Hand-over note, visit to an LED maker

The customer grows gallium nitride for blue LEDs (450 nm) and wants a second source for the blank 2 inch round wafers it grows on. They need 200,000 a year at under 45 dollars each. Each wafer is grown on once, patterned, etched and diced. Part of the light leaves the chip through it.

What it has to fit:
- Diameter 50.8 mm, within 0.1 mm, the standard 2 inch outline.
- Pockets in a coated graphite carrier, 51.1 to 52.3 mm across and 0.55 mm deep. The wafer must stay loose when hot and must not stand above the pocket. The carrier turns at 100 rpm, with pockets out to 150 mm from its axis.
- Cassettes with slots at 4.76 mm pitch, slot bottoms 51.8 to 54.3 mm apart.
- An aligner with a straight stop, which takes a straight edge 15.2 to 16.8 mm long. Masks must follow the crystal direction within 0.5 degrees.
- A vacuum chuck that supports the whole back and pulls with up to 1 bar.

What it has to stand:
- Growth at 1,050 °C in hydrogen, ammonia and trimethylgallium, then chlorine plasma and sulphuric acid with peroxide at 120 °C. Nothing may shed or outgas.
- A slip in handling: 10 N from a gloved fingertip (a patch 10 mm across) at the centre, with the rim supported.

What the growth and masks need:
- Growth face no rougher than 0.5 nm Ra.
- Thickness even within 15 micrometres, and the free wafer flat within 20 micrometres.

They use one face only. Operators must be able to tell which one by eye. Chipped edges are their main complaint about the present supply.

# The design

**What the growth asks of the crystal**

The wafer is a template. The gallium nitride copies the order of the surface beneath it, so the blank must be one crystal with a known direction. That rules out the cheapest route, pressed and sintered alumina: it would stand the heat, but its grains point every way.

Four single crystals come to mind. Silicon is cheap, but it absorbs blue light and reacts with gallium at growth temperature. Gallium nitride itself would match best, and silicon carbide matches well, but both cost several times what sapphire does, and the aim is 45 dollars. Sapphire passes 450 nm, melts at 2,040 °C, and stands hydrogen, ammonia and hot acid uncoated. Its lattice fits less well, which the customer handles with a thin buffer layer. I take sapphire.

The front is the C-plane, on which the nitride grows with its own C-plane upward. I tilt it 0.2 degrees toward the M-axis, within 0.1. The surface then becomes a staircase of steps 0.22 nm high, and 0.22 / tan 0.2° gives treads about 63 nm wide, where arriving atoms can settle in order. The tilt is in the lattice only; the faces stay parallel.

**Finding the direction from outside**

The outline is a 50.8 mm circle, as the standard fixes. The aligner has a straight stop, so a notch is no use to it. I grind one flat 16.0 mm long, in the middle of the range the stop takes. It lies √(25.4² − 8²) = 24.11 mm from the centre, so 49.51 mm from the far rim, and costs 0.7% of the disc's area.

The flat follows the sapphire's A-plane. The nitride grows turned by 30 degrees, so its M-plane lies along that flat and the dicing streets can follow it. I allow 0.3 degrees between flat and lattice. A 0.02 mm speck under one end of the flat adds 0.02 / 16, or 0.07 degrees, for 0.37 in all.

With one flat the outline is symmetrical and can't show which face is up. A second flat could, at the cost of more grinding and more lost area. The finish of the faces can do it for nothing, so I leave the second flat out.

**How thin a brittle disc may be**

The fingertip sets the thickness. For a disc supported at its rim and loaded on a central patch of 5 mm radius, the stress is 3F/(2πt²) × [1.25 ln(25.4/5) + 1]. At 10 N and 0.43 mm that is 25.8 × 3.03 = 78 MPa. I take 275 MPa as sapphire's limit and allow 0.6 of it, 165 MPa. Ground and lapped faces carry small scratches, so I want only about half of that used.

A 0.28 mm wafer, as is common in silicon of this diameter, would see 185 MPa, more than I allow. It would also bow 2.4 times as much under the same surface stress. At the other end, 0.50 mm would still fit the pocket, but it uses more crystal. With 0.12 mm of stock and a 0.25 mm saw wire, each 0.43 mm wafer takes 0.80 mm of core; a 0.50 mm one takes 0.87 mm, so the same core gives 8% fewer. I settle on 0.43 mm, within 0.025.

The mass follows: 864 mm³ at 3.97 g/cm³ is 3.43 g.

**An edge that doesn't chip**

At 100 rpm and 150 mm from the axis the wafer pushes outward with 0.00343 × 10.5² × 0.15 = 0.057 N. It weighs only 0.034 N, so friction can't hold it and the rim leans on the pocket wall. The rim also meets cassette slots, and the flat meets the stop. With the least tilt, a square edge would take these contacts on a sharp corner, where sapphire chips.

Both edges therefore get a 0.1 mm bevel at 45 degrees, all round and along the flat. That leaves an upright land of 0.43 − 0.2 = 0.23 mm, centred on the thickness, to bear on the wall. A fully rounded edge would also remove the corners, but it would touch the wall at a point, where the land touches along its height. Bevels of twice the size would leave a land of 0.03 mm, almost a knife edge.

**One face polished, one left matt**

The growth face needs an atomic finish, and I specify 0.3 nm Ra at most. The back only has to lie on a pocket floor and seal on a chuck, and a lapped face of 0.6 to 1.2 micrometres Ra does both. Polishing it too would pay for a second mirror that nobody uses. The matt back also tells the operator which side is which.

The price of this choice is bow. Lapping leaves stress in both faces, which balance each other. Once the front is polished, the back pushes alone. For this disc, each 100 N/m of leftover stress bows it by about 2.3 micrometres (Stoney's formula, 335 GPa). I set limits of 10 micrometres for bow, 15 for warp and 10 for thickness variation, so about 430 N/m would use up the bow. An anneal before polishing should relieve most of it. It is a costly step, but still leaves only one face to polish.

**From melt to box**

Sapphire can't be moulded, and it is too hard for carbide cutters, so every shape has to suit diamond tools. A crystal is grown from the melt, aligned by X-ray and core drilled. The round and the flat are ground along the whole core, so one set-up serves about 125 wafers per 100 mm. That suits the volume and the price, and asks for a plain convex outline.

A diamond wire saw cuts slices of 0.55 mm and sets the 0.2 degree tilt. Both faces are lapped, to 0.49 mm. A formed diamond wheel then follows rim and flat, bringing the outline to size and cutting the bevels. The front will still lose 0.06 mm in polishing, so its bevel is ground 0.16 mm deep to finish at 0.1.

Next come a wash and the anneal, 10 hours at 1,200 °C, which is 150 K above the growth temperature. It follows the last cut on back and edge, so no later cut puts stress back there. The back is waxed to a block and the front polished, with diamond to 0.44 mm and silica to 0.43 mm. The wafer is released, cleaned, measured free of its block and boxed. The front is tracked from the edge grinding onward so that the side with the deeper bevel is the one polished. Nothing is joined, and only the packing is bought.

**Check against the brief**

- Outline: met, 50.8 mm within 0.1.
- Pocket: met for height, 0.455 mm thick at most in 0.55 mm. Fit when hot is to be tested. Cold, the largest wafer has 0.2 mm of play in the tightest pocket. Over 1,030 K the wafer, at 8 × 10⁻⁶ per K, widens by 0.42 mm and the graphite, at 4.5 × 10⁻⁶ per K, by 0.24 mm. That leaves only 0.02 mm. A nominal wafer keeps 0.12 mm. The 0.02 mm rests on an assumed figure for the graphite, so the fit stays open: the customer must give the carrier's expansion. If that closes the gap, the wafer's upper limit of 50.9 mm must come down or the tightest pockets must be opened.
- Cassette: met, with 0.9 mm of play at the tightest and about 4.3 mm between neighbouring wafers.
- Aligner: flat length met, 16.0 mm within 0.8. The 0.5 degrees is to be tested by X-ray; the allowances add up to 0.37.
- Chuck: met. The back is fully supported, and flattening a 10 micrometre bow adds about 3 MPa.
- Heat, gases, plasma and acid: met by bare sapphire, with no pores, joints or coating to trap or release gas. Shedding is to be tested along with chipping.
- Fingertip load: met, 88 MPa at the thinnest, 0.405 mm.
- Roughness, even thickness and flatness: limits set inside the targets, to be tested. What stress the anneal leaves is unknown; bow measured on a trial batch must show it before release, and too much calls for a longer or hotter anneal.
- Blue light: met, since sapphire passes it, though the matt back scatters it.
- Face told by eye: met, mirror against matt.
- Chipping: to be tested in the cassettes. Both edges are bevelled all round, but the two blunt corners where the flat meets the rim, about 162 degrees, aren't rounded in the model yet. If they chip, the edge wheel must round them too.
- Price: not costed. Sapphire, the single polished face and grinding along the core serve it; the anneal works against it. Quotes for the whole route, at the yearly volume, have to settle both price and capacity.
- Volume: 200,000 × 0.80 mm is 160 m of core a year before scrap; capacity is not costed.

One weakness remains in handling. If fingers grip the rim 10 mm deep, the section there is 40.4 mm wide and the far rim 40.8 mm away. A push of 5 N on that rim gives 6 × 5 × 40.8 / (40.4 × 0.43²) = 164 MPa, all I allow, and a wafer at the thin limit gets there at about 4.5 N. A shallower grip is worse. The wafer must not be levered by its edge.

design.py (build123d, millimetres) builds the pieces and their assembly, and ends with product, the parts list, where each made piece names the folder of its shop programs. Its other words: bodies: what moves as one, the first standing still; order: each copy with the way it comes from, and how far; stands: false if it is held, hung or bolted down; yearly: how many are made in a year; spec: the ratings, loads, sizes and flows of such a product.

FILE: design.py
"""2 inch C-plane sapphire wafer, polished on one side, with one orientation flat."""
from math import sqrt

from build123d import *


DIAMETER = 50.8      # SEMI 2 inch wafer outline, for standard pockets and cassettes
FLAT_LENGTH = 16.0   # primary flat of 2 inch sapphire, +/- 0.8; the standard's 15.9 lies within that
THICKNESS = 0.43
BEVEL = 0.1          # 45 degrees on both edges, against chipping
FLAT_TURN = 27

RADIUS = DIAMETER / 2
FLAT_X = sqrt(RADIUS**2 - (FLAT_LENGTH / 2) ** 2)


def make_wafer():
    """Lapped back on z = 0, polished front upward, flat toward +x."""
    with BuildPart() as wafer:
        with BuildSketch():
            Circle(RADIUS)
            split(bisect_by=Plane.YZ.offset(FLAT_X), keep=Keep.BOTTOM)
        extrude(amount=THICKNESS)
        chamfer(wafer.faces().filter_by(Plane.XY).edges(), BEVEL)
    return wafer.part


if __name__ == "__main__":
    wafer = make_wafer()
    assembly = Compound(children=[
        Location((0, 0, RADIUS), (90, 0, -FLAT_TURN)) * wafer,  # Wafer-1
    ])

product = {
    "name": "2 inch sapphire wafer",
    "yearly": 200000,
    "pieces": {"Wafer": {"folder": "wafer", "material": "crystal sapphire", "finish": "frosted white"}},
    "bodies": {"wafer": ["Wafer-1"]},
    "order": [{"put": ["Wafer-1"]}],
    "stands": False,
    "spec": {
        "mates": [["Wafer-1", "wafer 50.8"]],
        "wafer": DIAMETER,
        "size": [DIAMETER, THICKNESS, DIAMETER],
        "grams": 3.43,
        # One melt-grown crystal, oriented by X-ray; the off-cut tilts the lattice, not the shape
        "crystal": {"front": "C-plane (0001)", "offcut_deg": [0.1, 0.3], "toward": "M-axis",
                    "flat": "A-plane (11-20)", "flat_within_deg": 0.3},
        # Limits for the free wafer, off its wax; a pair is from and to
        "front_ra_nm": 0.3, "back_ra_um": [0.6, 1.2],
        "ttv_um": 10, "bow_um": 10, "warp_um": 15,
        "vacuum": ["Wafer-1"],
        "wetted": ["Wafer-1"],
        "meets": ["H2", "NH3", "trimethylgallium", "Cl2 plasma", "H2SO4", "H2O2"],
        "range_c": [20, 1050],
    },
}
